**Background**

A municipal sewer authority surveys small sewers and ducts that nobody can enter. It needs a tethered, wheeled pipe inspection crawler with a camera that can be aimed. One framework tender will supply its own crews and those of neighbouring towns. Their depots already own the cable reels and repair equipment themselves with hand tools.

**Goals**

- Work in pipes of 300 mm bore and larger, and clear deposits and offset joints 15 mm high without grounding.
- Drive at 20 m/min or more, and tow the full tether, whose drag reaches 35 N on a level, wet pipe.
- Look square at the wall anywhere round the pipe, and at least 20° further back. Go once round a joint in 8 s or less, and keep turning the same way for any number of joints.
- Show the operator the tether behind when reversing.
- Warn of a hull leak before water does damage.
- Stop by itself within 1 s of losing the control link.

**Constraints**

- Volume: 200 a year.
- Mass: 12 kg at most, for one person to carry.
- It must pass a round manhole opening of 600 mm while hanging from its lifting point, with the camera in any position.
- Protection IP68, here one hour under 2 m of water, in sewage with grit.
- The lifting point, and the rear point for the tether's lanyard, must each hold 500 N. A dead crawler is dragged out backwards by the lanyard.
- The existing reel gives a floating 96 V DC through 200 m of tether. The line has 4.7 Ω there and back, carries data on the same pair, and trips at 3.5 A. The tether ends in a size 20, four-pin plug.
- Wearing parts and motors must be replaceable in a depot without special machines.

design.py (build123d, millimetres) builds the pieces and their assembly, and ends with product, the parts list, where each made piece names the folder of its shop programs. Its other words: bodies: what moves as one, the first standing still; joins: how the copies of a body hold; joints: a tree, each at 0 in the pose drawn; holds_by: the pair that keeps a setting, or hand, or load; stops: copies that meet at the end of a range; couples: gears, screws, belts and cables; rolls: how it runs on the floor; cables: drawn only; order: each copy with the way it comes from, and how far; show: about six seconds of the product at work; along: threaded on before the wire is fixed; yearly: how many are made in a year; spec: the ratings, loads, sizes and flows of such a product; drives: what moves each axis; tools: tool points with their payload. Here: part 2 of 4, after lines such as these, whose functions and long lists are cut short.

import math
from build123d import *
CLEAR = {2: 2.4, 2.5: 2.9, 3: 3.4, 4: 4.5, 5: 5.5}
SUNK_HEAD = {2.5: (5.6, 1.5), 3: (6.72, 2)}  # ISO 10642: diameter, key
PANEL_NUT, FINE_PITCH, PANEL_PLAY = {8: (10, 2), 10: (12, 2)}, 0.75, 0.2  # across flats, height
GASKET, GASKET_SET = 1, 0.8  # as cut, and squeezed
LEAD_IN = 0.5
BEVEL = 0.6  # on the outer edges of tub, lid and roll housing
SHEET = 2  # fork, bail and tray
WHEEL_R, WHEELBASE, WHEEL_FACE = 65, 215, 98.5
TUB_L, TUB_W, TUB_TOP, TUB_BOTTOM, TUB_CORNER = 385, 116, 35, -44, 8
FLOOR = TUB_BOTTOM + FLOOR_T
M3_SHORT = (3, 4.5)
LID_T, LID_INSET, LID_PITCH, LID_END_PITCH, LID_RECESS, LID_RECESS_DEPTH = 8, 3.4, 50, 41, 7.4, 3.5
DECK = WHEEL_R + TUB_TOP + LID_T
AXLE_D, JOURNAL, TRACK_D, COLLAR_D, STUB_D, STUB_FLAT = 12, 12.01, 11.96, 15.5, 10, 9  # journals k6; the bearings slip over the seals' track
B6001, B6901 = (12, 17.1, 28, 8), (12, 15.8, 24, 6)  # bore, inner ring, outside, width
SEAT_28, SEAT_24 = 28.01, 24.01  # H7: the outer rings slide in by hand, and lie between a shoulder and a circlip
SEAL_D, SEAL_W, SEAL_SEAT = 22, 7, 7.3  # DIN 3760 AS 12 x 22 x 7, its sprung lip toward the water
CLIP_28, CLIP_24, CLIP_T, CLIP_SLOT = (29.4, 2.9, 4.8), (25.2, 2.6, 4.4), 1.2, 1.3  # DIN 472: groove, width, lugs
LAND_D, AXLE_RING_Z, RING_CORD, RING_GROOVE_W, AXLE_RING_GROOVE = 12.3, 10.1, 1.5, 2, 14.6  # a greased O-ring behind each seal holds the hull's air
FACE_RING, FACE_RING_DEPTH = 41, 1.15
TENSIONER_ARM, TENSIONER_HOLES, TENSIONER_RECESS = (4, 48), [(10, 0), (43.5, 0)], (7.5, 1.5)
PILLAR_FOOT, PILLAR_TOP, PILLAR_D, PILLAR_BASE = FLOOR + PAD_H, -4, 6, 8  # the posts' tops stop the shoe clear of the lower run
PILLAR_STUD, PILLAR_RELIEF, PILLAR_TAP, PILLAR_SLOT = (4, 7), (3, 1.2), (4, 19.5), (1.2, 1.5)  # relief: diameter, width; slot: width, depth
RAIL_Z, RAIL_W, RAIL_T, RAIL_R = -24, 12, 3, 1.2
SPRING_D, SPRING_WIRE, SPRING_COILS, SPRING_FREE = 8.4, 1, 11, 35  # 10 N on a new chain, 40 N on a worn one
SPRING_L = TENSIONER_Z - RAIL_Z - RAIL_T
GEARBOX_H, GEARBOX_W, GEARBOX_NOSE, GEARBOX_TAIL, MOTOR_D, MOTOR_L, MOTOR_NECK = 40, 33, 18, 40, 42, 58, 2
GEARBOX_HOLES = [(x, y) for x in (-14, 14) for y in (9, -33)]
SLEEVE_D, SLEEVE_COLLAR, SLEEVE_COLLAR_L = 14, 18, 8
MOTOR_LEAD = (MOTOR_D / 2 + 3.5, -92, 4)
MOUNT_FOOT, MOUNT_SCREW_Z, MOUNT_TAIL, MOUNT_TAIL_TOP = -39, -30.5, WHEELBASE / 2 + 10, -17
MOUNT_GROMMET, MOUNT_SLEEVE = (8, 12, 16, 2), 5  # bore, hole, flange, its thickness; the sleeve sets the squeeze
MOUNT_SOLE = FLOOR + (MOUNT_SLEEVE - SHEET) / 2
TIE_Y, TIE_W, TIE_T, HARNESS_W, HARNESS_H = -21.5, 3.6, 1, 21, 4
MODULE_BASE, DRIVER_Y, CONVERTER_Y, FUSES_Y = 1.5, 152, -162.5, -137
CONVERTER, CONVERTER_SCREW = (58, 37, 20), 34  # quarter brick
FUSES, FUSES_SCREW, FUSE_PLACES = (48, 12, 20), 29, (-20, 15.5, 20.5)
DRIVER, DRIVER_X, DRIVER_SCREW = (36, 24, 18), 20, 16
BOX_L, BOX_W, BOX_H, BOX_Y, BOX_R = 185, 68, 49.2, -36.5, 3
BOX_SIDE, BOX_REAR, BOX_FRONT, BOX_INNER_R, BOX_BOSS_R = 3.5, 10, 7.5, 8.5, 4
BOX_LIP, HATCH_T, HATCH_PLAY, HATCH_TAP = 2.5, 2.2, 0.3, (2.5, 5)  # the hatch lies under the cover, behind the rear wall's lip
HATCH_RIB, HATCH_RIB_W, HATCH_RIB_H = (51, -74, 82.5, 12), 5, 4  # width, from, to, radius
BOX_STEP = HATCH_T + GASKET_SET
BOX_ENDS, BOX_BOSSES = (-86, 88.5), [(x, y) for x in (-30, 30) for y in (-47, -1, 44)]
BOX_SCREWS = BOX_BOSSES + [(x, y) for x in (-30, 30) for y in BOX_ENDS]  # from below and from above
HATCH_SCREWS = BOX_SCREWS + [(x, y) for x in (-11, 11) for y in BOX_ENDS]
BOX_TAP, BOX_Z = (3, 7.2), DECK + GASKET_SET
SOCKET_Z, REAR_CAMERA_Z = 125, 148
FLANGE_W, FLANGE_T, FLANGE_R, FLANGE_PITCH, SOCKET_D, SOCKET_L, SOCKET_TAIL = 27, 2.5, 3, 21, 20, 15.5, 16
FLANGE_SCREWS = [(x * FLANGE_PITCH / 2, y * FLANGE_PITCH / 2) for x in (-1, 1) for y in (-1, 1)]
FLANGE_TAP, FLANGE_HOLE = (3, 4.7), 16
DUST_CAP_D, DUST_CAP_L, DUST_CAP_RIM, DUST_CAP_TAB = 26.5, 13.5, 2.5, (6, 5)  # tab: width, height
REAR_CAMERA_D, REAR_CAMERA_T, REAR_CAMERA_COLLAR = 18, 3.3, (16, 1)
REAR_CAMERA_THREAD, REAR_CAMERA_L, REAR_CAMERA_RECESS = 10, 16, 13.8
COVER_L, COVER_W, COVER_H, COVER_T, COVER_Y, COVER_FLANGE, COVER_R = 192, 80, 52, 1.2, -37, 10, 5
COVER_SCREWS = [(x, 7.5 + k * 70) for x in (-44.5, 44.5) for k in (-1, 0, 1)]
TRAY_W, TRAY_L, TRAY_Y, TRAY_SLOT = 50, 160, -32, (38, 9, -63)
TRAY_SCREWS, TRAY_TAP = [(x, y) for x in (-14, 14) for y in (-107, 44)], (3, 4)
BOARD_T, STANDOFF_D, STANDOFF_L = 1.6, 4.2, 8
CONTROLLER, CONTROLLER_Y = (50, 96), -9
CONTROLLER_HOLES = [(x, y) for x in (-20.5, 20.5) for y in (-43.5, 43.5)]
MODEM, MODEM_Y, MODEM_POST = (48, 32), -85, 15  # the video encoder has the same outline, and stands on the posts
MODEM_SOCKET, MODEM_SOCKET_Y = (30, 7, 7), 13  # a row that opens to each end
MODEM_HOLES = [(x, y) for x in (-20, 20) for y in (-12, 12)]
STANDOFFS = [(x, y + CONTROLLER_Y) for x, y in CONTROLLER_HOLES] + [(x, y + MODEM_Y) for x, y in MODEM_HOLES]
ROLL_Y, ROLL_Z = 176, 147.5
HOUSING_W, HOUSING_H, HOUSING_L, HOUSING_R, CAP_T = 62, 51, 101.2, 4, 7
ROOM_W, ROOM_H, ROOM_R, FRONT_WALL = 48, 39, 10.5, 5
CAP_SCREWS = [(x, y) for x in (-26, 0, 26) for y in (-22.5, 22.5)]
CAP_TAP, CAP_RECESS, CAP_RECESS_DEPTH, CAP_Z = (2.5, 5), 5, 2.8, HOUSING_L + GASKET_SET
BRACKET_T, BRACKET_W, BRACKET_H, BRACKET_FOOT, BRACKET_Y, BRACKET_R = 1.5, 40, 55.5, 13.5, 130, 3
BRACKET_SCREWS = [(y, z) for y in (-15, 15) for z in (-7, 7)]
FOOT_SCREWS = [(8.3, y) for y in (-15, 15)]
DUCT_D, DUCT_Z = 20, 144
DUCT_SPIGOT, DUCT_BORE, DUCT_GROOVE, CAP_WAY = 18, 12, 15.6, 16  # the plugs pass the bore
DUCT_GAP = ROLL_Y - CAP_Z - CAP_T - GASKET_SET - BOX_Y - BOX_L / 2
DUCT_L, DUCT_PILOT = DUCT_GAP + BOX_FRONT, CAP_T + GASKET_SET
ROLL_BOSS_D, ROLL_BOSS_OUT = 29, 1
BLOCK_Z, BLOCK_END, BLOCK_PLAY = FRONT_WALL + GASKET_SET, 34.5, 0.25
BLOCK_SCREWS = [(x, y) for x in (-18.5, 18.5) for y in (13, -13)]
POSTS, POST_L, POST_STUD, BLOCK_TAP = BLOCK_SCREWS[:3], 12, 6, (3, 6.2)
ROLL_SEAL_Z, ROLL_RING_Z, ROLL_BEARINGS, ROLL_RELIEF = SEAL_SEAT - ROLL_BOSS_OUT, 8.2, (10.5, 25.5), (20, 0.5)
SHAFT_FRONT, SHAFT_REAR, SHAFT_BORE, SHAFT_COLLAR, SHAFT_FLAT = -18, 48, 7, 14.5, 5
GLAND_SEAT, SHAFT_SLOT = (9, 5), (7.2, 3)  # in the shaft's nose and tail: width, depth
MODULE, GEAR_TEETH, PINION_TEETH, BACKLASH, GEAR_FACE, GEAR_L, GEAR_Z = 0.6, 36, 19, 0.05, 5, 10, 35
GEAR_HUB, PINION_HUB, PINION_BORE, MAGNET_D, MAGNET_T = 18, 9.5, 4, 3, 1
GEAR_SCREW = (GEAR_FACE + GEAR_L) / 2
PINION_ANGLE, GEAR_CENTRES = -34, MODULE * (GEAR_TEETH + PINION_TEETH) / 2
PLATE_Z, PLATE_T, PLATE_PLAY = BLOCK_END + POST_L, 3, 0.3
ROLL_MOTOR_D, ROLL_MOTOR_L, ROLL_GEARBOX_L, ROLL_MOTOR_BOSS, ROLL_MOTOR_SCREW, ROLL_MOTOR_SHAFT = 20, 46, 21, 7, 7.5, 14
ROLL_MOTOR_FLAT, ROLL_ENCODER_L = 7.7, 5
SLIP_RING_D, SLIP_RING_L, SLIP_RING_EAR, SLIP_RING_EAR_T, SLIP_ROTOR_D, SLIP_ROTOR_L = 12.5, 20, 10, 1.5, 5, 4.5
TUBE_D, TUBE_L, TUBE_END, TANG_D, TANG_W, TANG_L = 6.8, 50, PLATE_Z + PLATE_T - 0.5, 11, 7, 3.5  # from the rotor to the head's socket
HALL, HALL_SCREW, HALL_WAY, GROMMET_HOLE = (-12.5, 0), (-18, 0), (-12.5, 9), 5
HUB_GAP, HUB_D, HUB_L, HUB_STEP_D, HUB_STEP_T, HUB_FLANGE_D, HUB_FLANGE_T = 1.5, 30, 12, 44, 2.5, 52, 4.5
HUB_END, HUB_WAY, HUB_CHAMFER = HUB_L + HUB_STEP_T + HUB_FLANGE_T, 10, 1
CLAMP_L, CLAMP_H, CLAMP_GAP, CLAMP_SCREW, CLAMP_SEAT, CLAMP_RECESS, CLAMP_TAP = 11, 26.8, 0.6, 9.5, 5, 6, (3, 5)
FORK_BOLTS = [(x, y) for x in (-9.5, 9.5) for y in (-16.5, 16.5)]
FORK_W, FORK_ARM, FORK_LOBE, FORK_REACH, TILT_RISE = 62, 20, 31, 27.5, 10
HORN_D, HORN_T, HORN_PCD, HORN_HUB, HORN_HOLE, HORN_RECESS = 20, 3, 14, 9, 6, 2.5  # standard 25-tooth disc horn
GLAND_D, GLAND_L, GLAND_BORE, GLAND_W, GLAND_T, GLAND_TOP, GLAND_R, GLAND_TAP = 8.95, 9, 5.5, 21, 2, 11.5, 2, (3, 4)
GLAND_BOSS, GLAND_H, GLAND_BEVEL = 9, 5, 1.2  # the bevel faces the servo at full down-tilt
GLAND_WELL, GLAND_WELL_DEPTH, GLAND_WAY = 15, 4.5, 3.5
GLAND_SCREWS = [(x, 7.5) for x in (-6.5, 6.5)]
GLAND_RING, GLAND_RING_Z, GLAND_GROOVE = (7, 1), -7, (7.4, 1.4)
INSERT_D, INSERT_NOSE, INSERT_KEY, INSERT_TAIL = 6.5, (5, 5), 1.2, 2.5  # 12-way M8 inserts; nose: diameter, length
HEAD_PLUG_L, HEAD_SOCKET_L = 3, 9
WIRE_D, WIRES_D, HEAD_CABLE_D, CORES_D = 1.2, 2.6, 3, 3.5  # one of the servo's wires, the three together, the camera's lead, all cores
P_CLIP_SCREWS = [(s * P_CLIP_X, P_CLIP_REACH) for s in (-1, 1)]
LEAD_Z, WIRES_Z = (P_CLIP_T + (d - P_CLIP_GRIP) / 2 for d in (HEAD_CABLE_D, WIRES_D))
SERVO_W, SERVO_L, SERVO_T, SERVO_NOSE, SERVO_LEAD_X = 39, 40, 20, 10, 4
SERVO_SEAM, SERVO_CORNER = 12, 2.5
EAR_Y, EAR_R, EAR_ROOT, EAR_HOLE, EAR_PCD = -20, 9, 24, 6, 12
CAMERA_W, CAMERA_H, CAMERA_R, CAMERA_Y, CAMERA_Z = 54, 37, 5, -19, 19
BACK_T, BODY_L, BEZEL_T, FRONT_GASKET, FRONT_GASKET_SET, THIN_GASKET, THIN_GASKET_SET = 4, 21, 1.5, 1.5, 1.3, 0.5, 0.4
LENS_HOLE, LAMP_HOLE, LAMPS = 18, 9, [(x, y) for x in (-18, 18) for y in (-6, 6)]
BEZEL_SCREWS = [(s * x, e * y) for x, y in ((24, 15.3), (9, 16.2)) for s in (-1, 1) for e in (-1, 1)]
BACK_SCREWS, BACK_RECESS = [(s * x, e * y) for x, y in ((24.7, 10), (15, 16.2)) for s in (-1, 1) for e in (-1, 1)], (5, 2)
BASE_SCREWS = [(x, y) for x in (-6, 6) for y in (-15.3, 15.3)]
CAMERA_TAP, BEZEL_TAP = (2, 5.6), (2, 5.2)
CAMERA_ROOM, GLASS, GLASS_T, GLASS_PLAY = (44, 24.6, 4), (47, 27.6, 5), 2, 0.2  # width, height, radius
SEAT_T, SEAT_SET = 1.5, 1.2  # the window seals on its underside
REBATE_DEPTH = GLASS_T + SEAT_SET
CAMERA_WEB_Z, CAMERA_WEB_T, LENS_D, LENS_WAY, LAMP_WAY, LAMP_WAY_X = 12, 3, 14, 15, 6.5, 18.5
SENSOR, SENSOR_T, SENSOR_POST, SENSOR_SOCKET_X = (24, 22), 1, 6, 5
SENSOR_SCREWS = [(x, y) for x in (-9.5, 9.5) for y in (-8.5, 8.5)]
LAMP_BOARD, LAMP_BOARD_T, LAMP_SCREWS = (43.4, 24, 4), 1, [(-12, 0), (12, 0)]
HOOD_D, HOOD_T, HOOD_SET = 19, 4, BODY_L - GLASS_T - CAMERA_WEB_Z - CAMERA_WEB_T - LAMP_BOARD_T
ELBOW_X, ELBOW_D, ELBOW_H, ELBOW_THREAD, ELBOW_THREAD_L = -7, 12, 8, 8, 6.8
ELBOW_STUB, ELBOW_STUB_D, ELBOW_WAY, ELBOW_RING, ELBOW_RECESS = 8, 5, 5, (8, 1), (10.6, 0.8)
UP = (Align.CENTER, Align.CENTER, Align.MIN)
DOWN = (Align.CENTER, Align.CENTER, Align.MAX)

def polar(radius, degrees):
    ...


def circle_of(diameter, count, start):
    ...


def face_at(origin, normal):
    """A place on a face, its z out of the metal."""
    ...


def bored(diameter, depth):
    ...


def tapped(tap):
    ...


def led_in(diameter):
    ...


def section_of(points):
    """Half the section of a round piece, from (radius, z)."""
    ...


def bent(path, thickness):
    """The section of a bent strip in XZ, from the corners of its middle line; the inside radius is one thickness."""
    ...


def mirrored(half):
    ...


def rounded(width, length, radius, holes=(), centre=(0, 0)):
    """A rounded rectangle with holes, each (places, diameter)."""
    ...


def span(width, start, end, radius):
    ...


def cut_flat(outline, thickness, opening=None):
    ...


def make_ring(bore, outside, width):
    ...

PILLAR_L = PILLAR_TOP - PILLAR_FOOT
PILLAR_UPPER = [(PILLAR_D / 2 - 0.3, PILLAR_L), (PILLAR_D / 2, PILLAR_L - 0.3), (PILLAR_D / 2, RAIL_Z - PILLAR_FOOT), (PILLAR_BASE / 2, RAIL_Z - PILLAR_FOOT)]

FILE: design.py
PILLAR_LOWER = [(PILLAR_STUD[0] / 2 - LEAD_IN, -PILLAR_STUD[1]), (PILLAR_STUD[0] / 2, LEAD_IN - PILLAR_STUD[1]), (PILLAR_STUD[0] / 2, 0), (PILLAR_BASE / 2, 0)]


def make_tensioner_post():
    """Stands on z = 0; it carries the chain rail, guides a spring and takes an adjusting screw."""
    with BuildPart() as post:
        revolve(section_of([(0, -PILLAR_STUD[1]), *PILLAR_LOWER, *PILLAR_UPPER[::-1], (0, PILLAR_L)]), Axis.Z)
        with BuildSketch():
            Circle(PILLAR_BASE / 2)
            Circle(PILLAR_RELIEF[0] / 2, mode=Mode.SUBTRACT)
        extrude(amount=-PILLAR_RELIEF[1], mode=Mode.SUBTRACT)
        with Locations((0, 0, PILLAR_L)):
            tapped(PILLAR_TAP)
            Box(PILLAR_BASE, *PILLAR_SLOT, align=DOWN, mode=Mode.SUBTRACT)
    return post.part


def make_tensioner_spring():
    """Holds the shoe up against a screw's head and the rail down, and keeps the screw from turning."""
    return make_ring(SPRING_D - 2 * SPRING_WIRE, SPRING_D, SPRING_L)


def make_chain_rail():
    """Carries a slack lower run over the floor screw."""
    with BuildPart() as rail:
        with BuildSketch(Plane.YZ.offset(TENSIONER_ARM[0])):
            RectangleRounded(RAIL_W, RAIL_T, RAIL_R, align=(Align.CENTER, Align.MIN))
        extrude(amount=TENSIONER_ARM[1] - TENSIONER_ARM[0])
        with Locations(*[(x, y, RAIL_T) for x, y in TENSIONER_HOLES]):
            bored(PILLAR_D + 0.2, RAIL_T)
    return rail.part


def make_drive_motor():
    """Brushless motor on a 58 x 40 worm gearbox with a hollow output."""
    with BuildPart() as motor:
        extrude(span(GEARBOX_H, -GEARBOX_TAIL, GEARBOX_NOSE, 4), amount=GEARBOX_W / 2, both=True)
        with Locations(face_at((0, -GEARBOX_TAIL, 0), (0, -1, 0))):
            Cylinder(GEARBOX_W / 2 - 1, MOTOR_NECK, align=UP)
            with Locations((0, 0, MOTOR_NECK)):
                Cylinder(MOTOR_D / 2, MOTOR_L, align=UP)
        with Locations((MOTOR_LEAD[0] - 1, MOTOR_LEAD[1], 0)):
            Box(8, 10, 2 * MOTOR_LEAD[2])
        Hole(SLEEVE_D / 2 + 0.05)
        with Locations(*[face_at((x, y, -GEARBOX_W / 2), (0, 0, -1)) for x, y in GEARBOX_HOLES]):
            bored(4, 8)
    return motor.part


SLEEVE_SCREW_Z = (GEARBOX_W + SLEEVE_COLLAR_L) / 2 + 0.25


def make_drive_output():
    with BuildPart() as sleeve:
        Cylinder(SLEEVE_D / 2, GEARBOX_W + 1)
        with Locations((0, 0, SLEEVE_SCREW_Z)):
            Cylinder(SLEEVE_COLLAR / 2, SLEEVE_COLLAR_L - 0.5)
        with BuildSketch():
            Circle(STUB_D / 2)
            with Locations((STUB_FLAT - STUB_D / 2 + 0.02, 0)):
                Rectangle(STUB_D, STUB_D, align=(Align.MIN, Align.CENTER), mode=Mode.SUBTRACT)
        extrude(amount=GEARBOX_W, both=True, mode=Mode.SUBTRACT)
        with Locations((0, 0, GEARBOX_W / 2 + SLEEVE_COLLAR_L)):
            led_in(STUB_D)
        with Locations(face_at((SLEEVE_COLLAR / 2, 0, SLEEVE_SCREW_Z), (1, 0, 0))):
            bored(4, SLEEVE_COLLAR / 2)
    return sleeve.part


MOUNT_PATH = [(GEARBOX_H / 2, -(GEARBOX_W + SHEET) / 2), (MOUNT_SOLE + SHEET / 2, -(GEARBOX_W + SHEET) / 2), (MOUNT_SOLE + SHEET / 2, MOUNT_FOOT)]


def make_motor_mount():
    """A torque arm: the gearbox hangs on its axle, and the arm's end, in a rubber grommet, only keeps it from turning."""
    with BuildPart() as mount:
        extrude(Pos(Y=GEARBOX_NOSE) * bent(MOUNT_PATH, SHEET), amount=GEARBOX_NOSE + MOUNT_TAIL, dir=(0, -1, 0))
        with BuildSketch():
            with Locations((MOUNT_TAIL_TOP, -GEARBOX_TAIL - 1), (RAIL_Z - 1.5, RAIL_W - WHEELBASE / 2)):
                RectangleRounded(2 * GEARBOX_H, MOUNT_TAIL, 4, align=(Align.MIN, Align.MAX))
        extrude(amount=-GEARBOX_W, mode=Mode.SUBTRACT)  # room for the motor's can, and for the chain rail
        fillet(mount.edges().filter_by(Axis.Z).group_by(Axis.X)[-1] + mount.edges().filter_by(Axis.X).group_by(Axis.Z)[0], 3)
        with Locations(*[(x, y, -GEARBOX_W / 2) for x, y in GEARBOX_HOLES]):
            bored(CLEAR[4], SHEET)
        with Locations((0, 0, -GEARBOX_W / 2)):
            bored(SLEEVE_D + 2, SHEET)
        extrude(Pos(Z=-GEARBOX_W / 2) * rounded(3, TIE_W + 2.4, 0.8, centre=(-GEARBOX_H / 2 - 1.5, TIE_Y)), amount=-SHEET, mode=Mode.SUBTRACT)
        with Locations(face_at((MOUNT_SOLE + SHEET, -WHEELBASE / 2, MOUNT_SCREW_Z), (1, 0, 0))):
            bored(MOUNT_GROMMET[1], SHEET)
    return mount.part


def make_cable_tie():
    """Straps the harness on top of a gearbox, clear of chains and axles."""
    top, front, back = GEARBOX_H / 2, GEARBOX_W / 2, -GEARBOX_W / 2 - SHEET
    loop = section_of([(-top, front), (-top, back), (top, back), (top + HARNESS_H, -HARNESS_W / 2), (top + HARNESS_H, HARNESS_W / 2), (top, front)])
    with BuildPart() as tie:
        extrude(offset(loop, TIE_T, mode=Mode.PRIVATE), amount=TIE_W / 2, both=True)
        with Locations((top / 2, 0, front)):
            Box(5, TIE_W + 2.4, 4.5, align=UP)
        extrude(loop, amount=TIE_W, both=True, mode=Mode.SUBTRACT)
    return tie.part


TERMINAL_H = 6


def make_module(size, screws):
    """A potted module on a base plate, with a row of keyed terminal plugs on top."""
    width, length, height = size
    with BuildPart() as module:
        reach_x, reach_y = (max(abs(p[k]) for p in screws) + 4 for k in (0, 1))
        extrude(rounded(max(width, 2 * reach_x), max(length, 2 * reach_y), 3, [(screws, CLEAR[3])]), amount=MODULE_BASE)
        extrude(rounded(width, length, 2), amount=height)
        with Locations((0, 0, height)):
            Box(width - 4, 9, TERMINAL_H, align=UP)
    return module.part


def make_converter():
    return make_module(CONVERTER, [(-CONVERTER_SCREW, 0), (CONVERTER_SCREW, 0)])


def make_fuse_holder():
    """Three mini blade fuses beside its terminals."""
    with BuildPart() as holder:
        extrude(rounded(2 * FUSES_SCREW + 8, FUSES[1], 3, [([(-FUSES_SCREW, 0), (FUSES_SCREW, 0)], CLEAR[3])]), amount=MODULE_BASE)
        extrude(rounded(*FUSES[:2], 2), amount=FUSES[2])
        with Locations((0, 0, FUSES[2])):
            Box(24, 9, TERMINAL_H, align=UP)
            with Locations(*[(x, 0) for x in FUSE_PLACES]):
                Box(3.8, 10.9, 5, align=UP)
    return holder.part


def make_motor_driver():
    return make_module(DRIVER, [(0, -DRIVER_SCREW), (0, DRIVER_SCREW)])


# ================================================================ Electronics box

def box_room():
    with BuildSketch() as flat:
        add(span(BOX_W - 2 * BOX_SIDE, BOX_REAR - BOX_L / 2, BOX_L / 2 - BOX_FRONT, BOX_INNER_R))
        with Locations(*BOX_BOSSES):
            Circle(BOX_BOSS_R, mode=Mode.SUBTRACT)
        fillet([v for v in flat.vertices() if abs(v.Y) < BOX_L / 3 and abs(v.X) > BOX_W / 2 - BOX_SIDE - 0.01], BOX_INNER_R)
    return flat.sketch


def make_box():
    """A frame, sealed to the lid below and to the hatch above."""
    def rear(x, z):
        return face_at((x, -BOX_L / 2, z - BOX_Z), (0, -1, 0))

    def front(x, z):
        return face_at((x, BOX_L / 2, z - BOX_Z), (0, 1, 0))

    with BuildPart() as box:
        extrude(rounded(BOX_W, BOX_L, BOX_R), amount=BOX_H)
        extrude(box_room(), amount=BOX_H, mode=Mode.SUBTRACT)
        with Locations((0, BOX_LIP, BOX_H)):
            Box(BOX_W, BOX_L, BOX_STEP, align=DOWN, mode=Mode.SUBTRACT)
        with Locations(*[(x, y, BOX_H - BOX_STEP) for x, y in HATCH_SCREWS]):
            tapped(HATCH_TAP)
        with Locations(*[face_at((x, y, 0), (0, 0, -1)) for x, y in BOX_SCREWS]):
            tapped(BOX_TAP)
        with Locations(rear(0, SOCKET_Z)):
            bored(FLANGE_HOLE, BOX_REAR)
        with Locations(*[rear(x, SOCKET_Z + z) for x, z in FLANGE_SCREWS]):
            tapped(FLANGE_TAP)
        with Locations(rear(0, REAR_CAMERA_Z)):
            CounterBoreHole((REAR_CAMERA_THREAD + PANEL_PLAY) / 2, REAR_CAMERA_RECESS / 2, FACE_RING_DEPTH, BOX_REAR)
        with Locations(front(0, DUCT_Z)):
            bored(DUCT_SPIGOT, BOX_FRONT)
            led_in(DUCT_SPIGOT)
    return box.part


def hatch_outline():
    return span(BOX_W, BOX_LIP + HATCH_PLAY - BOX_L / 2, BOX_L / 2, BOX_R)


def hatch_rib(inset=0):
    width, start, end, radius = HATCH_RIB
    return span(width - 2 * inset, start + inset, end - inset, radius - inset)


def make_hatch():
    """Opens on the boards and their plugs. Screws on all four sides and the rib keep its rim flat on the gasket."""
    with BuildPart() as hatch:
        extrude(hatch_outline(), amount=HATCH_T)
        extrude(hatch_rib() - hatch_rib(HATCH_RIB_W), amount=HATCH_RIB_H, dir=(0, 0, -1))
        with Locations(*[(x, y, HATCH_T) for x, y in HATCH_SCREWS]):
            CounterSinkHole(CLEAR[2.5] / 2, SUNK_HEAD[2.5][0] / 2, HATCH_T, 90)
    return hatch.part


def make_hatch_gasket():
    with BuildSketch() as flat:
        add(hatch_outline())
        with Locations(*HATCH_SCREWS):
            Circle(CLEAR[2.5] / 2, mode=Mode.SUBTRACT)
    return cut_flat(flat.sketch, GASKET, box_room())


def make_box_gasket():
    return cut_flat(rounded(BOX_W, BOX_L, BOX_R, [(BOX_SCREWS, CLEAR[3])]), GASKET, box_room())


COVER_PATH = mirrored([((COVER_W - COVER_T) / 2, COVER_H - COVER_T / 2), ((COVER_W - COVER_T) / 2, COVER_T / 2), (COVER_W / 2 + COVER_FLANGE, COVER_T / 2)])


def make_cover():
    with BuildPart() as cover:
        extrude(bent(COVER_PATH, COVER_T), amount=COVER_L / 2, both=True)
        tips = cover.edges().filter_by(Axis.Z).group_by(Axis.X)
        fillet(tips[0] + tips[-1], COVER_R)
        with Locations(*[(x, y, COVER_T) for x, y in COVER_SCREWS]):
            bored(CLEAR[3], COVER_T)
    return cover.part


def flange_outline():
    return rounded(FLANGE_W, FLANGE_W, FLANGE_R, [(FLANGE_SCREWS, CLEAR[3])])


def make_flange_gasket():
    return cut_flat(rounded(FLANGE_W + 2, FLANGE_W + 2, FLANGE_R + 1, [(FLANGE_SCREWS, CLEAR[3]), ([(0, 0)], FLANGE_HOLE)]), GASKET)


def make_socket():
    """Size 20 square-flange socket with four pins and a keyway."""
    with BuildPart() as plug:
        extrude(flange_outline(), amount=FLANGE_T)
        Cylinder(SOCKET_D / 2, SOCKET_L, align=UP)
        Cylinder(FLANGE_HOLE / 2 - 0.2, SOCKET_TAIL, align=DOWN)
        with Locations((0, 0, SOCKET_L)):
            bored(SOCKET_D - 4, 10)
            with Locations((0, SOCKET_D / 2 - 2)):
                Box(2, 2, 10, align=DOWN, mode=Mode.SUBTRACT)
            with Locations((0, 0, -10)), PolarLocations(4, 4, 45):
                Cylinder(0.75, 7, align=UP)
    return plug.part


DUST_CAP_Z = FLANGE_T + 3.5


def make_dust_cap():
    with BuildPart() as cap:
        Cylinder(DUST_CAP_D / 2 - 0.4, DUST_CAP_L, align=UP)
        with Locations((0, 0, DUST_CAP_L)):
            Cylinder(DUST_CAP_D / 2, DUST_CAP_RIM, align=DOWN)
        fillet(cap.edges().sort_by(Axis.Z)[-1], 1)
        with BuildSketch(Plane.YZ):
            with Locations((-DUST_CAP_D / 2 - 0.8, 1)):
                RectangleRounded(DUST_CAP_TAB[1], DUST_CAP_L + 2, 2, align=(Align.CENTER, Align.MIN))
        extrude(amount=DUST_CAP_TAB[0] / 2, both=True)
        Cylinder(SOCKET_D / 2 - 0.3, SOCKET_L - DUST_CAP_Z, align=UP, mode=Mode.SUBTRACT)
    return cap.part


def make_rear_camera():
    """It is turned upright in a plain hole, and its nut draws its collar on to the wall."""
    with BuildPart() as camera:
        Cylinder(REAR_CAMERA_COLLAR[0] / 2, REAR_CAMERA_COLLAR[1], align=UP)
        with Locations((0, 0, REAR_CAMERA_T)):
            Cylinder(REAR_CAMERA_D / 2, REAR_CAMERA_T - REAR_CAMERA_COLLAR[1], align=DOWN)
        chamfer(camera.edges().sort_by(Axis.Z)[-1], 0.8)
        Cylinder(REAR_CAMERA_THREAD / 2, REAR_CAMERA_L, align=DOWN)
        with Locations((0, 0, REAR_CAMERA_T)):
            bored(REAR_CAMERA_D - 5, 1)
            Cylinder(3.8, 1, align=DOWN)
            bored(4.5, 0.4)
    return camera.part


def make_rear_lamps():
    """The rear camera's ring of eight lamps."""
    with BuildPart() as ring:
        Cylinder(5.4, 0.3, align=UP)
        Hole(4.8)
        with PolarLocations(5.1, 8):
            Cylinder(1, 1, align=UP)
    return ring.part


def make_tray():
    width, length, y = TRAY_SLOT
    holes = [([(x, y - TRAY_Y) for x, y in places], d) for places, d in ((TRAY_SCREWS, CLEAR[3]), (STANDOFFS, STANDOFF_D))]
    return cut_flat(rounded(TRAY_W, TRAY_L, 7, holes), SHEET, rounded(width, length, 4, centre=(0, y - TRAY_Y)))


def make_controller():
    return cut_flat(rounded(*CONTROLLER, 3, [(CONTROLLER_HOLES, 3.2)]), BOARD_T)


def make_link_board(chip):
    """The modem or the video encoder: a shielded processor between two rows of sockets."""
    with BuildPart() as board:
        extrude(rounded(*MODEM, 2, [(MODEM_HOLES, 3.2)]), amount=BOARD_T)
        with Locations((0, 0, BOARD_T)):
            Box(*chip, align=UP)
            with GridLocations(0, 2 * MODEM_SOCKET_Y - MODEM_SOCKET[1], 1, 2):
                Box(*MODEM_SOCKET, align=UP)
    return board.part


def make_modem():
    return make_link_board((40, 11, 11))


def make_video_encoder():
    return make_link_board((22, 11, 4))


# ================================================================ Roll unit

PINION = polar(GEAR_CENTRES, PINION_ANGLE)
ROLL_MOTOR_SCREWS = [(PINION[0] + x, PINION[1] + y) for x, y in circle_of(2 * ROLL_MOTOR_SCREW, 2, PINION_ANGLE + 90)]
SLIP_RING_SCREWS = circle_of(2 * SLIP_RING_EAR, 2, PINION_ANGLE + 90)
DUCT_PLACE = (0, DUCT_Z - ROLL_Z)
DUCT_SCREWS = [(x, y + DUCT_PLACE[1]) for x, y in FLANGE_SCREWS]


def housing_outline(holes=()):
    return rounded(HOUSING_W, HOUSING_H, HOUSING_R, holes)


def housing_room(play=0, holes=()):
    return rounded(ROOM_W - 2 * play, ROOM_H - 2 * play, ROOM_R - play, holes)


def housing_side_holes():
    return [(up, ROLL_Y - BRACKET_Y + along) for along, up in BRACKET_SCREWS]


def make_housing():
    with BuildPart() as housing:
        extrude(housing_outline(), amount=HOUSING_L)
        chamfer(housing.edges().group_by(Axis.Z)[0], BEVEL)
        extrude(Pos(Z=FRONT_WALL) * housing_room(), amount=HOUSING_L, mode=Mode.SUBTRACT)
        Hole(ROLL_BOSS_D / 2)
        with Locations(*[face_at((x, y, 0), (0, 0, -1)) for x, y in BLOCK_SCREWS]):
            CounterSinkHole(CLEAR[3] / 2, SUNK_HEAD[3][0] / 2, FRONT_WALL, 90)
        with Locations(*[(x, y, HOUSING_L) for x, y in CAP_SCREWS]):
            tapped(CAP_TAP)
        with Locations(*[face_at((s * HOUSING_W / 2, y, z), (s, 0, 0)) for s in (-1, 1) for y, z in housing_side_holes()]):
            tapped(M3_SHORT)
    return housing.part


def make_housing_cap():
    with BuildPart() as cap:
        extrude(housing_outline([([DUCT_PLACE], CAP_WAY)]), amount=CAP_T)
        chamfer(cap.faces().sort_by(Axis.Z)[-1].outer_wire().edges(), BEVEL)
        with Locations(*[(x, y, CAP_T) for x, y in CAP_SCREWS]):
            CounterBoreHole(CLEAR[2.5] / 2, CAP_RECESS / 2, CAP_RECESS_DEPTH, CAP_T)
        with Locations(*[(x, y, CAP_T) for x, y in DUCT_SCREWS]):
            tapped(FLANGE_TAP)
    return cap.part


def make_cap_gasket():
    return cut_flat(housing_outline([(CAP_SCREWS, CLEAR[2.5])]), GASKET, housing_room())


def make_block_gasket():
    return cut_flat(housing_room(BLOCK_PLAY, [(BLOCK_SCREWS, CLEAR[3]), ([(0, 0)], ROLL_BOSS_D + 0.4)]), GASKET)


BRACKET_PATH = [(BRACKET_T / 2, BRACKET_H), (BRACKET_T / 2, BRACKET_T / 2), (BRACKET_FOOT, BRACKET_T / 2)]


def make_housing_bracket():
    with BuildPart() as bracket:
        extrude(bent(BRACKET_PATH, BRACKET_T), amount=BRACKET_W / 2, both=True)
        fillet(bracket.edges().filter_by(Axis.X).group_by(Axis.Z)[-1] + bracket.edges().filter_by(Axis.Z).group_by(Axis.X)[-1], BRACKET_R)
        with Locations(*[face_at((BRACKET_T, y, ROLL_Z - DECK + z), (1, 0, 0)) for y, z in BRACKET_SCREWS], *[(x, y, BRACKET_T) for x, y in FOOT_SCREWS]):
            bored(CLEAR[3], BRACKET_T)
    return bracket.part

DUCT_OUTSIDE = [(DUCT_SPIGOT / 2 - 0.35, DUCT_L), (DUCT_SPIGOT / 2 - 0.05, DUCT_L - LEAD_IN), (DUCT_SPIGOT / 2 - 0.05, DUCT_GAP - 0.3),
                (DUCT_D / 2, DUCT_GAP - 0.3), (DUCT_D / 2, FLANGE_T)]
DUCT_NOSE = [(CAP_WAY / 2 - 0.05 - LEAD_IN, -DUCT_PILOT), (CAP_WAY / 2 - 0.05, LEAD_IN - DUCT_PILOT), (CAP_WAY / 2 - 0.05, 0)]
DUCT_RING_Z = DUCT_GAP + BOX_FRONT / 2


def make_duct():
    """Carries the head's leads from the box to the roll housing; their plugs pass it one by one."""
    with BuildPart() as duct:
        extrude(flange_outline(), amount=FLANGE_T)
        revolve(section_of([(0, DUCT_L), *DUCT_OUTSIDE, (0, FLANGE_T)]), Axis.Z)
        revolve(section_of([(0, -DUCT_PILOT), *DUCT_NOSE, (0, 0)]), Axis.Z)  # lines the hole in the cap
        with BuildSketch(Plane.XY.offset(DUCT_RING_Z)):
            Circle(DUCT_D)
            Circle(DUCT_GROOVE / 2, mode=Mode.SUBTRACT)
        extrude(amount=RING_GROOVE_W / 2, both=True, mode=Mode.SUBTRACT)
        Hole(DUCT_BORE / 2)
        with Locations((0, 0, DUCT_L), face_at((0, 0, -DUCT_PILOT), (0, 0, -1))):
            led_in(DUCT_BORE)
    return duct.part


BLOCK_CLIP_Z = ROLL_BEARINGS[1] + B6901[3]


def make_bearing_block():
    """Its nose is the boss on the housing's front."""
    with BuildPart() as block:
        extrude(Pos(Z=BLOCK_Z) * housing_room(BLOCK_PLAY), amount=BLOCK_END - BLOCK_Z)
        with Locations((0, 0, -ROLL_BOSS_OUT)):
            Cylinder(ROLL_BOSS_D / 2 - 0.02, BLOCK_Z + ROLL_BOSS_OUT, align=UP)
        chamfer(block.edges().sort_by(Axis.Z)[0], LEAD_IN)
        Hole(LAND_D / 2)
        with Locations(face_at((0, 0, -ROLL_BOSS_OUT), (0, 0, -1))):
            bored(SEAL_D, SEAL_SEAT)
            led_in(SEAL_D)
        with Locations((0, 0, ROLL_RING_Z + RING_GROOVE_W / 2)):
            bored(AXLE_RING_GROOVE, RING_GROOVE_W)
        with Locations((0, 0, BLOCK_END)):
            bored(ROLL_RELIEF[0], BLOCK_END - ROLL_BEARINGS[0] + ROLL_RELIEF[1])
            bored(SEAT_24, BLOCK_END - ROLL_BEARINGS[0])
            led_in(SEAT_24)
        with Locations((0, 0, BLOCK_CLIP_Z + CLIP_SLOT)):
            bored(CLIP_24[0], CLIP_SLOT)
        with Locations(*[face_at((x, y, BLOCK_Z), (0, 0, -1)) for x, y in BLOCK_SCREWS], *[(x, y, BLOCK_END) for x, y in POSTS]):
            tapped(BLOCK_TAP)
    return block.part


SHAFT_NOSE = [(AXLE_D / 2 - 0.9, SHAFT_FRONT), (TRACK_D / 2, SHAFT_FRONT + 1), (TRACK_D / 2, ROLL_BEARINGS[0] - 1), (JOURNAL / 2, ROLL_BEARINGS[0] - 0.5),
              (JOURNAL / 2, ROLL_BEARINGS[0] + B6901[3]), (SHAFT_COLLAR / 2, ROLL_BEARINGS[0] + B6901[3])]
SHAFT_TAIL = [(AXLE_D / 2 - LEAD_IN, SHAFT_REAR), (TRACK_D / 2, SHAFT_REAR - LEAD_IN), (TRACK_D / 2, BLOCK_CLIP_Z + 1),
              (JOURNAL / 2, BLOCK_CLIP_Z + 0.5), (JOURNAL / 2, ROLL_BEARINGS[1]), (SHAFT_COLLAR / 2, ROLL_BEARINGS[1])]
SHAFT_MOUTH = [(GLAND_SEAT[0] / 2 + 0.3, SHAFT_FRONT), (GLAND_SEAT[0] / 2, SHAFT_FRONT + 0.8), (GLAND_SEAT[0] / 2, SHAFT_FRONT + GLAND_SEAT[1]),
               (SHAFT_BORE / 2, SHAFT_FRONT + GLAND_SEAT[1] + 1)]
SHAFT_FLATS, SHAFT_FLAT_L = (-HUB_GAP - CLAMP_L / 2, GEAR_Z + GEAR_SCREW), 4


def make_roll_shaft():
    """The gland seals in its mouth, and the slot in its tail turns the slip ring."""
    with BuildPart() as shaft:
        revolve(section_of([*SHAFT_MOUTH[::-1], *SHAFT_NOSE, *SHAFT_TAIL[::-1], (SHAFT_BORE / 2, SHAFT_REAR)]), Axis.Z)
        with Locations(*[(SHAFT_FLAT, 0, z) for z in SHAFT_FLATS]):
            Box(AXLE_D, AXLE_D, SHAFT_FLAT_L, align=(Align.MIN, Align.CENTER, Align.CENTER), mode=Mode.SUBTRACT)
        with Locations((0, 0, SHAFT_REAR)):
            Box(SHAFT_SLOT[0], SHAFT_COLLAR, SHAFT_SLOT[1], align=DOWN, mode=Mode.SUBTRACT)
    return shaft.part


def gear_outline(teeth):
    """Involute, 20 degrees, with a tooth on +x."""
    pitch = MODULE * teeth / 2
    base, tip, root = pitch * math.cos(math.radians(20)), pitch + MODULE, pitch - 1.25 * MODULE

    def involute(radius):
        angle = math.acos(min(base / radius, 1))
        return math.tan(angle) - angle

    def flank(radius):
        return math.degrees((math.pi * MODULE / 2 - BACKLASH) / (2 * pitch) + involute(pitch) - involute(radius))

    radii = (root, pitch - 0.3 * MODULE, tip)
    with BuildSketch() as flat:
        with BuildLine():
            for k in range(teeth):
                at, step = k * 360 / teeth, 360 / teeth
                for s in (-1, 1):
                    ThreePointArc(*[polar(r, at + s * flank(r)) for r in radii])
                ThreePointArc(polar(tip, at - flank(tip)), polar(tip, at), polar(tip, at + flank(tip)))
                ThreePointArc(polar(root, at + flank(root)), polar(root, at + step / 2), polar(root, at + step - flank(root)))
        make_face()
    return flat.sketch


def make_spur(teeth, hub, bore, magnet=False):
    with BuildPart() as gear:
        extrude(gear_outline(teeth), amount=GEAR_FACE)
        Cylinder(hub / 2, GEAR_L, align=UP)
        Hole(bore / 2)
        with Locations(face_at((hub / 2, 0, GEAR_SCREW), (1, 0, 0))):
            bored(3, hub / 2)
        if magnet:
            with Locations(face_at((-hub / 2, 0, GEAR_SCREW), (-1, 0, 0))):
                bored(MAGNET_D + 0.1, MAGNET_T)
                with Locations((0, 0, -MAGNET_T)):
                    Cone(0, MAGNET_D / 2, 0.3 * MAGNET_D, align=DOWN, mode=Mode.SUBTRACT)  # the drill's point
    return gear.part


def make_roll_gear():
    return make_spur(GEAR_TEETH, GEAR_HUB, AXLE_D, magnet=True)


def make_roll_pinion():
    return make_spur(PINION_TEETH, PINION_HUB, PINION_BORE)


def make_motor_plate():
    """It floats on its screws, to set the gears' backlash; the slip ring floats on it, to follow the shaft."""
    holes = [([(0, 0)], SLIP_RING_D + 0.6), ([PINION], ROLL_MOTOR_BOSS), (POSTS, CLEAR[3]), (ROLL_MOTOR_SCREWS, CLEAR[2.5]), ([*SLIP_RING_SCREWS, HALL_SCREW], 2), ([HALL_WAY], GROMMET_HOLE)]
    return cut_flat(housing_room(PLATE_PLAY, holes), PLATE_T)


def make_roll_motor():
    """Its face lies on z = 0, its body runs along +z and ends in the encoder."""
    with BuildPart() as motor:
        Cylinder(ROLL_MOTOR_D / 2, ROLL_MOTOR_L, align=UP)
        with Locations((0, 0, ROLL_MOTOR_L)):
            Cylinder(ROLL_MOTOR_D / 2 - 1, ROLL_ENCODER_L, align=UP)
        with Locations((0, 0, ROLL_GEARBOX_L)), GridLocations(2 * ROLL_MOTOR_FLAT + 10, 0, 2, 1):
            Box(10, ROLL_MOTOR_D, ROLL_MOTOR_L, align=UP, mode=Mode.SUBTRACT)  # the flats of the can
        Cylinder(ROLL_MOTOR_BOSS / 2 - 0.02, 2, align=DOWN)
        with Locations(face_at((0, 0, -2), (0, 0, -1))):
            bored(PINION_BORE + 0.1, 8)
        with Locations(*[face_at((0, s * ROLL_MOTOR_SCREW, 0), (0, 0, -1)) for s in (-1, 1)]):
            bored(2.5, 4)
    return motor.part


def make_roll_motor_shaft():
    with BuildPart() as shaft:
        with Locations((0, 0, 5)):
            Cylinder(PINION_BORE / 2 - 0.01, ROLL_MOTOR_SHAFT + 5, align=DOWN)
        with Locations((PINION_BORE / 2 - 0.5, 0, -4)):
            Box(2, PINION_BORE, ROLL_MOTOR_SHAFT, align=(Align.MIN, Align.CENTER, Align.MAX), mode=Mode.SUBTRACT)
    return shaft.part


def make_slip_ring():
    with BuildPart() as capsule:
        with BuildSketch():
            SlotCenterToCenter(2 * SLIP_RING_EAR, 5.5, rotation=90)
            with Locations((0, -SLIP_RING_EAR), (0, SLIP_RING_EAR)):
                Circle(CLEAR[2] / 2, mode=Mode.SUBTRACT)
        extrude(amount=SLIP_RING_EAR_T)
        Cylinder(SLIP_RING_D / 2, SLIP_RING_L, align=UP)
        Cylinder(SLIP_ROTOR_D / 2 + 0.05, SLIP_ROTOR_L, align=UP, mode=Mode.SUBTRACT)
    return capsule.part


def make_slip_rotor():
    with BuildPart() as rotor:
        with Locations((0, 0, SLIP_ROTOR_L - 0.5)):
            Cylinder(SLIP_ROTOR_D / 2 - 0.03, 2 * SLIP_ROTOR_L - 0.5, align=DOWN)
    return rotor.part


TUBE_OUTSIDE = [(TUBE_D / 2 - 0.3, -TUBE_L), (TUBE_D / 2, 0.3 - TUBE_L), (TUBE_D / 2, -TANG_L), (TANG_D / 2, -TANG_L), (TANG_D / 2, 0)]


def tang_outline():
    with BuildSketch() as flat:
        Circle(TANG_D / 2)
        Rectangle(TANG_W, TANG_D + 1, mode=Mode.INTERSECT)
    return flat.sketch


def make_rotor_tube():
    """Carries the rotor's wires and the head's socket. It lies loose in the shaft, and slides out rearward with the slip ring."""
    with BuildPart() as tube:
        revolve(section_of([(0, -TUBE_L), *TUBE_OUTSIDE, (0, 0)]), Axis.Z)
        extrude(tang_outline(), amount=-TUBE_L, mode=Mode.INTERSECT)
        Hole(SLIP_ROTOR_D / 2)
    return tube.part


def make_head_socket():
    """Its back lies on z = 0, and its mouth toward +z."""
    with BuildPart() as insert:
        Cylinder(INSERT_D / 2, HEAD_SOCKET_L, align=UP)
        Cylinder(SLIP_ROTOR_D / 2 - 0.03, INSERT_TAIL, align=DOWN)
        with Locations((0, 0, HEAD_SOCKET_L)):
            bored(*INSERT_NOSE)
            with Locations((0, INSERT_NOSE[0] / 2)):
                Box(INSERT_KEY - 0.2, INSERT_KEY - 0.2, INSERT_NOSE[1], align=DOWN)
    return insert.part


def make_home_switch():
    """A Hall switch that faces the magnet in the gear's hub."""
    with BuildPart() as switch:
        with BuildSketch():
            with Locations(((HALL[0] + HALL_SCREW[0]) / 2, 0)):
                Rectangle(HALL[0] - HALL_SCREW[0] + 5, 6)
            with Locations(HALL_SCREW):
                Circle(CLEAR[2] / 2, mode=Mode.SUBTRACT)
        extrude(amount=-1.5)
        with Locations(HALL):
            Box(5, 6, 5.8, align=DOWN)
    return switch.part


# ================================================================ Head

ROLL_HUB_OUTSIDE = [(HUB_D / 2 - LEAD_IN, 0), (HUB_D / 2, LEAD_IN), (HUB_D / 2, HUB_L), (HUB_STEP_D / 2, HUB_L), (HUB_STEP_D / 2, HUB_L + HUB_STEP_T),
                    (HUB_FLANGE_D / 2 - HUB_CHAMFER, HUB_L + HUB_STEP_T), (HUB_FLANGE_D / 2, HUB_L + HUB_STEP_T + HUB_CHAMFER)]
ROLL_HUB_RIM = [(HUB_FLANGE_D / 2 - HUB_CHAMFER, HUB_END), (HUB_FLANGE_D / 2, HUB_END - HUB_CHAMFER)]
ROLL_HUB_BORE = [(AXLE_D / 2 + LEAD_IN, 0), (AXLE_D / 2, LEAD_IN), (AXLE_D / 2, -SHAFT_FRONT - HUB_GAP), (HUB_WAY / 2, -SHAFT_FRONT - HUB_GAP)]


def make_roll_hub():
    """Half of its neck is cut away for the clamp."""
    with BuildPart() as hub:
        revolve(section_of([*ROLL_HUB_OUTSIDE, *ROLL_HUB_RIM[::-1], (HUB_WAY / 2, HUB_END), *ROLL_HUB_BORE[::-1]]), Axis.Z)
        Box(HUB_D, 2 * HUB_D, HUB_L - 0.2, align=(Align.MAX, Align.CENTER, Align.MIN), mode=Mode.SUBTRACT)
        with Locations(*[face_at((0, s * CLAMP_SCREW, CLAMP_L / 2), (-1, 0, 0)) for s in (-1, 1)]):
            tapped(CLAMP_TAP)
        with Locations(*[(x, y, HUB_END) for x, y in FORK_BOLTS]):
            bored(CLEAR[3], HUB_END - HUB_L)
        with Locations(*[(x, y, HUB_END) for x, y in GLAND_SCREWS + P_CLIP_SCREWS]):
            tapped(GLAND_TAP)
    return hub.part


def clamp_outline():
    with BuildSketch() as flat:
        Circle(HUB_D / 2)
        Circle(TRACK_D / 2, mode=Mode.SUBTRACT)
        with Locations((-CLAMP_GAP, 0)):
            Rectangle(HUB_D, CLAMP_H, align=(Align.MAX, Align.CENTER), mode=Mode.INTERSECT)
    return flat.sketch


def make_hub_clamp():
    with BuildPart() as clamp:
        extrude(clamp_outline(), amount=CLAMP_L)
        with Locations(*[face_at((-HUB_D / 2, s * CLAMP_SCREW, CLAMP_L / 2), (-1, 0, 0)) for s in (-1, 1)]):
            CounterBoreHole(CLEAR[3] / 2, CLAMP_RECESS / 2, HUB_D / 2 - CLAMP_SEAT, HUB_D)
        with Locations(face_at((-HUB_D / 2, 0, CLAMP_L / 2), (-1, 0, 0))):
            bored(4, HUB_D / 2)
    return clamp.part


FORK_PATH = mirrored([((FORK_W - SHEET) / 2, SHEET / 2), ((FORK_W - SHEET) / 2, FORK_REACH + FORK_ARM / 2)])


def make_fork():
    with BuildPart() as fork:
        extrude(Pos(Y=TILT_RISE) * bent(FORK_PATH, SHEET), amount=FORK_ARM / 2, both=True)
        with BuildSketch():
            Circle(FORK_LOBE)
            with Locations((0, -SHEET)):
                Rectangle(FORK_W, FORK_W, align=(Align.CENTER, Align.MIN), mode=Mode.SUBTRACT)
            Rectangle(FORK_W - 4 * SHEET, 2 * SHEET)  # narrower here, as relief for the bends
        extrude(amount=SHEET)
        with BuildSketch(Plane.YZ):
            with Locations((TILT_RISE, FORK_REACH)):
                Rectangle(2 * FORK_ARM, FORK_ARM, align=(Align.CENTER, Align.MIN))
                Circle(FORK_ARM / 2, mode=Mode.SUBTRACT)
                Circle(HORN_HOLE / 2)
                with PolarLocations(HORN_PCD / 2, 4, 45):
                    Circle(CLEAR[2.5] / 2)
        extrude(amount=FORK_W, both=True, mode=Mode.SUBTRACT)
        with Locations((0, 0, SHEET)):
            bored(HUB_WAY + 0.5, SHEET)
            with Locations(*FORK_BOLTS, *GLAND_SCREWS, *P_CLIP_SCREWS):
                bored(CLEAR[3], SHEET)
    return fork.part


GLAND_STEM = [(GLAND_D / 2 - 0.3, -GLAND_L), (GLAND_D / 2, 0.3 - GLAND_L), (GLAND_D / 2, 0)]


def gland_outline():
    return span(GLAND_W, -GLAND_BOSS / 2, GLAND_TOP, GLAND_R)


def gland_well(play=0):
    with BuildSketch() as flat:
        SlotOverall(GLAND_WELL - 2 * play, GLAND_BORE - 2 * play)
    return flat.sketch


def make_gland():
    """The servo's and the camera's leads enter at its sides, out of the servo's way, and are potted in its well; two screws part the head from the shaft."""
    with BuildPart() as gland:
        extrude(gland_outline(), amount=GLAND_H)
        with Locations((0, GLAND_BOSS / 2, GLAND_T)):
            Box(GLAND_W, GLAND_TOP, GLAND_H, align=(Align.CENTER, Align.MIN, Align.MIN), mode=Mode.SUBTRACT)
        with BuildSketch(Plane.YZ):
            with Locations((-GLAND_BOSS / 2, GLAND_H)):
                RegularPolygon(GLAND_BEVEL, 4)
        extrude(amount=GLAND_W, both=True, mode=Mode.SUBTRACT)
        revolve(section_of([(0, -GLAND_L), *GLAND_STEM, (0, 0)]), Axis.Z)
        with BuildSketch(Plane.XY.offset(GLAND_RING_Z)):
            Circle(GLAND_D)
            Circle(GLAND_GROOVE[0] / 2, mode=Mode.SUBTRACT)
        extrude(amount=GLAND_GROOVE[1] / 2, both=True, mode=Mode.SUBTRACT)
        extrude(Pos(Z=GLAND_H) * gland_well(), amount=-GLAND_WELL_DEPTH, mode=Mode.SUBTRACT)
        Hole(GLAND_BORE / 2)
        with Locations(face_at((GLAND_W / 2, 0, LEAD_Z), (1, 0, 0))):
            bored(GLAND_WAY, GLAND_W)
        with Locations(*[(x, y, GLAND_T) for x, y in GLAND_SCREWS]):
            bored(CLEAR[3], GLAND_T)
    return gland.part


WIRE_WAYS = [(y, WIRES_Z + z) for y, z in circle_of(WIRES_D - WIRE_D, 3, -30)[::-1]]


def make_potting():
    """It holds the leads' jackets clear of the gland's metal, and their cores, which turn down to the plug."""
    with BuildPart() as resin:
        extrude(Pos(Z=GLAND_H) * gland_well(0.02), amount=0.02 - GLAND_WELL_DEPTH)
        with Locations((0, 0, GLAND_H)):
            Cylinder(GLAND_BORE / 2 - 0.03, GLAND_H + GLAND_L - INSERT_TAIL, align=DOWN)
        with Locations((0, 0, LEAD_Z)):
            Cylinder(GLAND_WAY / 2 - 0.02, GLAND_W, rotation=(0, 90, 0))
        with Locations((0, 0, GLAND_H - 0.8)):
            bored(CORES_D, GLAND_H + GLAND_L)
        with Locations(face_at((GLAND_W / 2, 0, LEAD_Z), (1, 0, 0))):
            bored(HEAD_CABLE_D, GLAND_W / 2)
        with Locations(*[face_at((-GLAND_W / 2, y, z), (-1, 0, 0)) for y, z in WIRE_WAYS]):
            bored(WIRE_D, GLAND_W / 2)
    return resin.part


def make_head_plug():
    """Its back lies on z = 0, and its keyed nose toward -z."""
    with BuildPart() as insert:
        Cylinder(GLAND_BORE / 2 - 0.03, INSERT_TAIL, align=UP)
        Cylinder(INSERT_D / 2, HEAD_PLUG_L, align=DOWN)
        with Locations((0, 0, -HEAD_PLUG_L)):
            Cylinder(INSERT_NOSE[0] / 2, INSERT_NOSE[1], align=DOWN)
            chamfer(insert.edges().sort_by(Axis.Z)[0], 0.4)
            with Locations((0, INSERT_NOSE[0] / 2)):
                Box(INSERT_KEY, INSERT_KEY, INSERT_NOSE[1], align=DOWN, mode=Mode.SUBTRACT)
    return insert.part


EAR_SCREWS = [(EAR_Y + y, z) for y, z in circle_of(EAR_PCD, 3, 90)]
HORN_X = FORK_W / 2 - SHEET


def make_servo():
    """Double-shaft robot servo; its output lies on x. Four screws at each end hold the three parts of its case."""
    middle = SERVO_NOSE - SERVO_L / 2
    with BuildPart() as case:
        extrude(Plane.YZ * rounded(SERVO_L, SERVO_T, 1.5, centre=(middle, 0)), amount=SERVO_W / 2, both=True)
        with BuildSketch(Plane.YZ.offset(-SERVO_SEAM), Plane.YZ.offset(SERVO_SEAM)):
            with Locations((middle, 0)):
                Rectangle(SERVO_L + 1, SERVO_T + 1)
                RectangleRounded(SERVO_L - 0.6, SERVO_T - 0.6, 1.2, mode=Mode.SUBTRACT)
        extrude(amount=0.2, both=True, mode=Mode.SUBTRACT)
        with Locations(*[face_at((s * SERVO_W / 2, middle + e * (SERVO_L / 2 - SERVO_CORNER), k * (SERVO_T / 2 - SERVO_CORNER)), (s, 0, 0))
                         for s in (-1, 1) for e in (-1, 1) for k in (-1, 1)]):
            bored(3.6, 1)
            Cylinder(1.5, 1, align=DOWN)
            Box(2, 0.5, 0.5, align=DOWN, mode=Mode.SUBTRACT)
            Box(0.5, 2, 0.5, align=DOWN, mode=Mode.SUBTRACT)
        with Locations(*[face_at((s * SERVO_W / 2, 0, 0), (s, 0, 0)) for s in (-1, 1)]):
            Cylinder(6.5, 2, align=UP)
            Cylinder(3.05, 8, mode=Mode.SUBTRACT)
        with Locations(*[face_at((s * SERVO_W / 2, y, z), (s, 0, 0)) for s in (-1, 1) for y, z in EAR_SCREWS]):
            bored(2, 5)
        with Locations((SERVO_LEAD_X, SERVO_NOSE, 0)):
            Box(7, 3, 4)  # the lead's grommet
    return case.part


def make_horn():
    """The horn and the idler disc are alike; the face lies on z = 0."""
    with BuildPart() as horn:
        Cylinder(HORN_D / 2, HORN_T, align=DOWN)
        Cylinder(HORN_HUB / 2, HORN_X - SERVO_W / 2 - 2.2, align=DOWN)
        Cylinder(3, HORN_X - SERVO_W / 2 + 3.8, align=DOWN)
        CounterBoreHole(1.5, HORN_HOLE / 2, HORN_RECESS, HORN_RECESS + 7)
        with PolarLocations(HORN_PCD / 2, 4, 45):
            bored(2.5, HORN_T)
    return horn.part


TILT_PATH = mirrored([((SERVO_W + SHEET) / 2, CAMERA_Z - SHEET / 2), ((SERVO_W + SHEET) / 2, -EAR_R)])


def make_tilt_bracket():
    root = CAMERA_Z - 2 * SHEET
    with BuildPart() as bracket:
        extrude(Pos(Y=EAR_Y) * bent(TILT_PATH, SHEET), amount=EAR_ROOT / 2, both=True)
        with BuildSketch(Plane.YZ):
            with Locations((EAR_Y, 0)):
                Polygon((-EAR_R, 0), (EAR_R, 0), (EAR_ROOT / 2, root), (EAR_ROOT / 2, CAMERA_Z), (-EAR_ROOT / 2, CAMERA_Z), (-EAR_ROOT / 2, root), align=None)
                Circle(EAR_R)
        extrude(amount=SERVO_W, both=True, mode=Mode.INTERSECT)
        extrude(Pos(0, CAMERA_Y, CAMERA_Z) * rounded(SERVO_W - 2 * SHEET, CAMERA_H, 2), amount=-SHEET)
        with Locations(*[face_at((s * (SERVO_W / 2 + SHEET), y, z), (s, 0, 0)) for s in (-1, 1) for y, z in EAR_SCREWS],
                       *[(x, y + CAMERA_Y, CAMERA_Z) for x, y in BASE_SCREWS]):
            bored(CLEAR[2], SHEET)
        with Locations(face_at((0, EAR_Y, 0), (1, 0, 0))):
            Hole(EAR_HOLE / 2)
        with BuildSketch(Pos(ELBOW_X, CAMERA_Y, CAMERA_Z)):  # a keyhole, which passes over the feed-through
            Circle(ELBOW_D / 2 + 0.5)
            RectangleRounded(ELBOW_STUB_D + 1, ELBOW_STUB + 3, 1, align=(Align.CENTER, Align.MIN))
        extrude(amount=-SHEET, mode=Mode.SUBTRACT)
    return bracket.part


def camera_outline(holes=()):
    return rounded(CAMERA_W, CAMERA_H, CAMERA_R, holes)


def rebate():
    return rounded(GLASS[0] + 2 * GLASS_PLAY, GLASS[1] + 2 * GLASS_PLAY, GLASS[2] + GLASS_PLAY)


def make_camera_back():
    """The recesses for its screws break through its edges."""
    with BuildPart() as back:
        extrude(camera_outline([(BASE_SCREWS, CLEAR[2])]), amount=BACK_T)
        with Locations(*[face_at((x, y, 0), (0, 0, -1)) for x, y in BACK_SCREWS]):
            CounterBoreHole(CLEAR[2] / 2, BACK_RECESS[0] / 2, BACK_RECESS[1], BACK_T)
        with Locations(face_at((ELBOW_X, 0, 0), (0, 0, -1))):
            CounterBoreHole((ELBOW_THREAD + PANEL_PLAY) / 2, ELBOW_RECESS[0] / 2, ELBOW_RECESS[1], BACK_T)
    return back.part


def make_back_gasket():
    return cut_flat(camera_outline([(BACK_SCREWS + BASE_SCREWS, CLEAR[2])]), THIN_GASKET, rounded(*CAMERA_ROOM))


def make_camera_body():
    """A web inside carries the camera module behind and the lamps in front."""
    with BuildPart() as body:
        extrude(camera_outline(), amount=BODY_L)
        extrude(rounded(*CAMERA_ROOM), amount=CAMERA_WEB_Z, mode=Mode.SUBTRACT)
        extrude(Pos(Z=CAMERA_WEB_Z + CAMERA_WEB_T) * rounded(*CAMERA_ROOM), amount=BODY_L, mode=Mode.SUBTRACT)
        extrude(Pos(Z=BODY_L) * rebate(), amount=-REBATE_DEPTH, mode=Mode.SUBTRACT)
        for places, diameter in (([(0, 0)], LENS_WAY), ([(LAMP_WAY_X, 0)], LAMP_WAY), (SENSOR_SCREWS + LAMP_SCREWS, 2)):
            with Locations(*[(x, y, CAMERA_WEB_Z + CAMERA_WEB_T) for x, y in places]):
                bored(diameter, CAMERA_WEB_T)
        with Locations(*[face_at((x, y, 0), (0, 0, -1)) for x, y in BACK_SCREWS + BASE_SCREWS]):
            tapped(CAMERA_TAP)
        with Locations(*[(x, y, BODY_L) for x, y in BEZEL_SCREWS]):
            tapped(BEZEL_TAP)
    return body.part


def bezel_outline():
    return camera_outline([(BEZEL_SCREWS, CLEAR[2]), ([(0, 0)], LENS_HOLE), (LAMPS, LAMP_HOLE)])


def make_bezel():
    return cut_flat(bezel_outline(), BEZEL_T)


def make_bezel_gasket():
    return cut_flat(bezel_outline(), FRONT_GASKET)


def make_window():
    return cut_flat(rounded(*GLASS), GLASS_T)


def make_window_seat():
    return cut_flat(rounded(*GLASS), SEAT_T, rounded(*CAMERA_ROOM))


def make_lens_hood():
    """Black foam between lamp board and window, which keeps the lamps' light out of the lens."""
    return make_ring(LENS_D, HOOD_D, HOOD_T)


def make_lamp_board():
    return cut_flat(rounded(*LAMP_BOARD, [([(0, 0)], LENS_WAY), (LAMP_SCREWS, 2.2)]), LAMP_BOARD_T)


def make_camera_module():
    """Board camera with an M12 x 0.5 lens; the board's front lies on z = 0."""
    reach = BODY_L - GLASS_T - CAMERA_WEB_Z + SENSOR_POST - 0.7
    with BuildPart() as module:
        extrude(rounded(*SENSOR, 1.5, [(SENSOR_SCREWS, 2.2)]), amount=-SENSOR_T)
        Box(LENS_D, LENS_D, 3.5, align=UP)
        Cylinder(LENS_D / 2, reach, align=UP)
        with Locations((0, 0, reach)):
            Cone(3, 5.5, 1.5, align=DOWN, mode=Mode.SUBTRACT)
        with Locations((SENSOR_SOCKET_X, 0, -SENSOR_T)):
            Box(4, 10, 2.5, align=DOWN)  # its socket
    return module.part


def make_elbow():
    """Potted right-angle feed-through. It is aimed in a plain hole, and its nut draws its shoulder on to the camera's back."""
    with BuildPart() as elbow:
        Cylinder(ELBOW_D / 2, ELBOW_H, align=DOWN)
        Cylinder(ELBOW_THREAD / 2, ELBOW_THREAD_L, align=UP)
        with Locations((0, 0, ELBOW_THREAD_L)):
            bored(ELBOW_THREAD - 2, ELBOW_THREAD_L - BACK_T)
        with Locations(face_at((0, 0, -ELBOW_WAY), (0, 1, 0))):
            Cylinder(ELBOW_STUB_D / 2, ELBOW_STUB, align=UP)
    return elbow.part


# ================================================================ Places

def frame(origin, x_dir, z_dir):
    return Plane(origin, x_dir, z_dir).location


def spots(place, points, z=0):
    return [place * Pos(x, y, z) for x, y in points]


def point(place, x=0, y=0, z=0):
    return list((place * Pos(x, y, z)).position)


def way(place, x=0, y=0, z=1):
    return list((place * Pos(x, y, z)).position - place.position)


X, Y, Z = Vector(1, 0, 0), Vector(0, 1, 0), Vector(0, 0, 1)
FLIP, SIDEWAYS = Rot(Y=180), Rot(Y=90)
TUB, ON_FLOOR, LID, ON_DECK = Pos(Z=WHEEL_R), Pos(Z=WHEEL_R + FLOOR), Pos(Z=DECK - LID_T), Pos(Z=DECK)
WHEELS = {"left front": (-1, 1), "right rear": (1, -1), "left rear": (-1, -1), "right front": (1, 1)}  # motors drive the first two
STATIONS = [frame((s * TUB_W / 2, e * WHEELBASE / 2, WHEEL_R), Z, s * X) for s, e in WHEELS.values()]
MOTORS = [station * Pos(Z=-TUB_W / 2) for station in STATIONS[:2]]
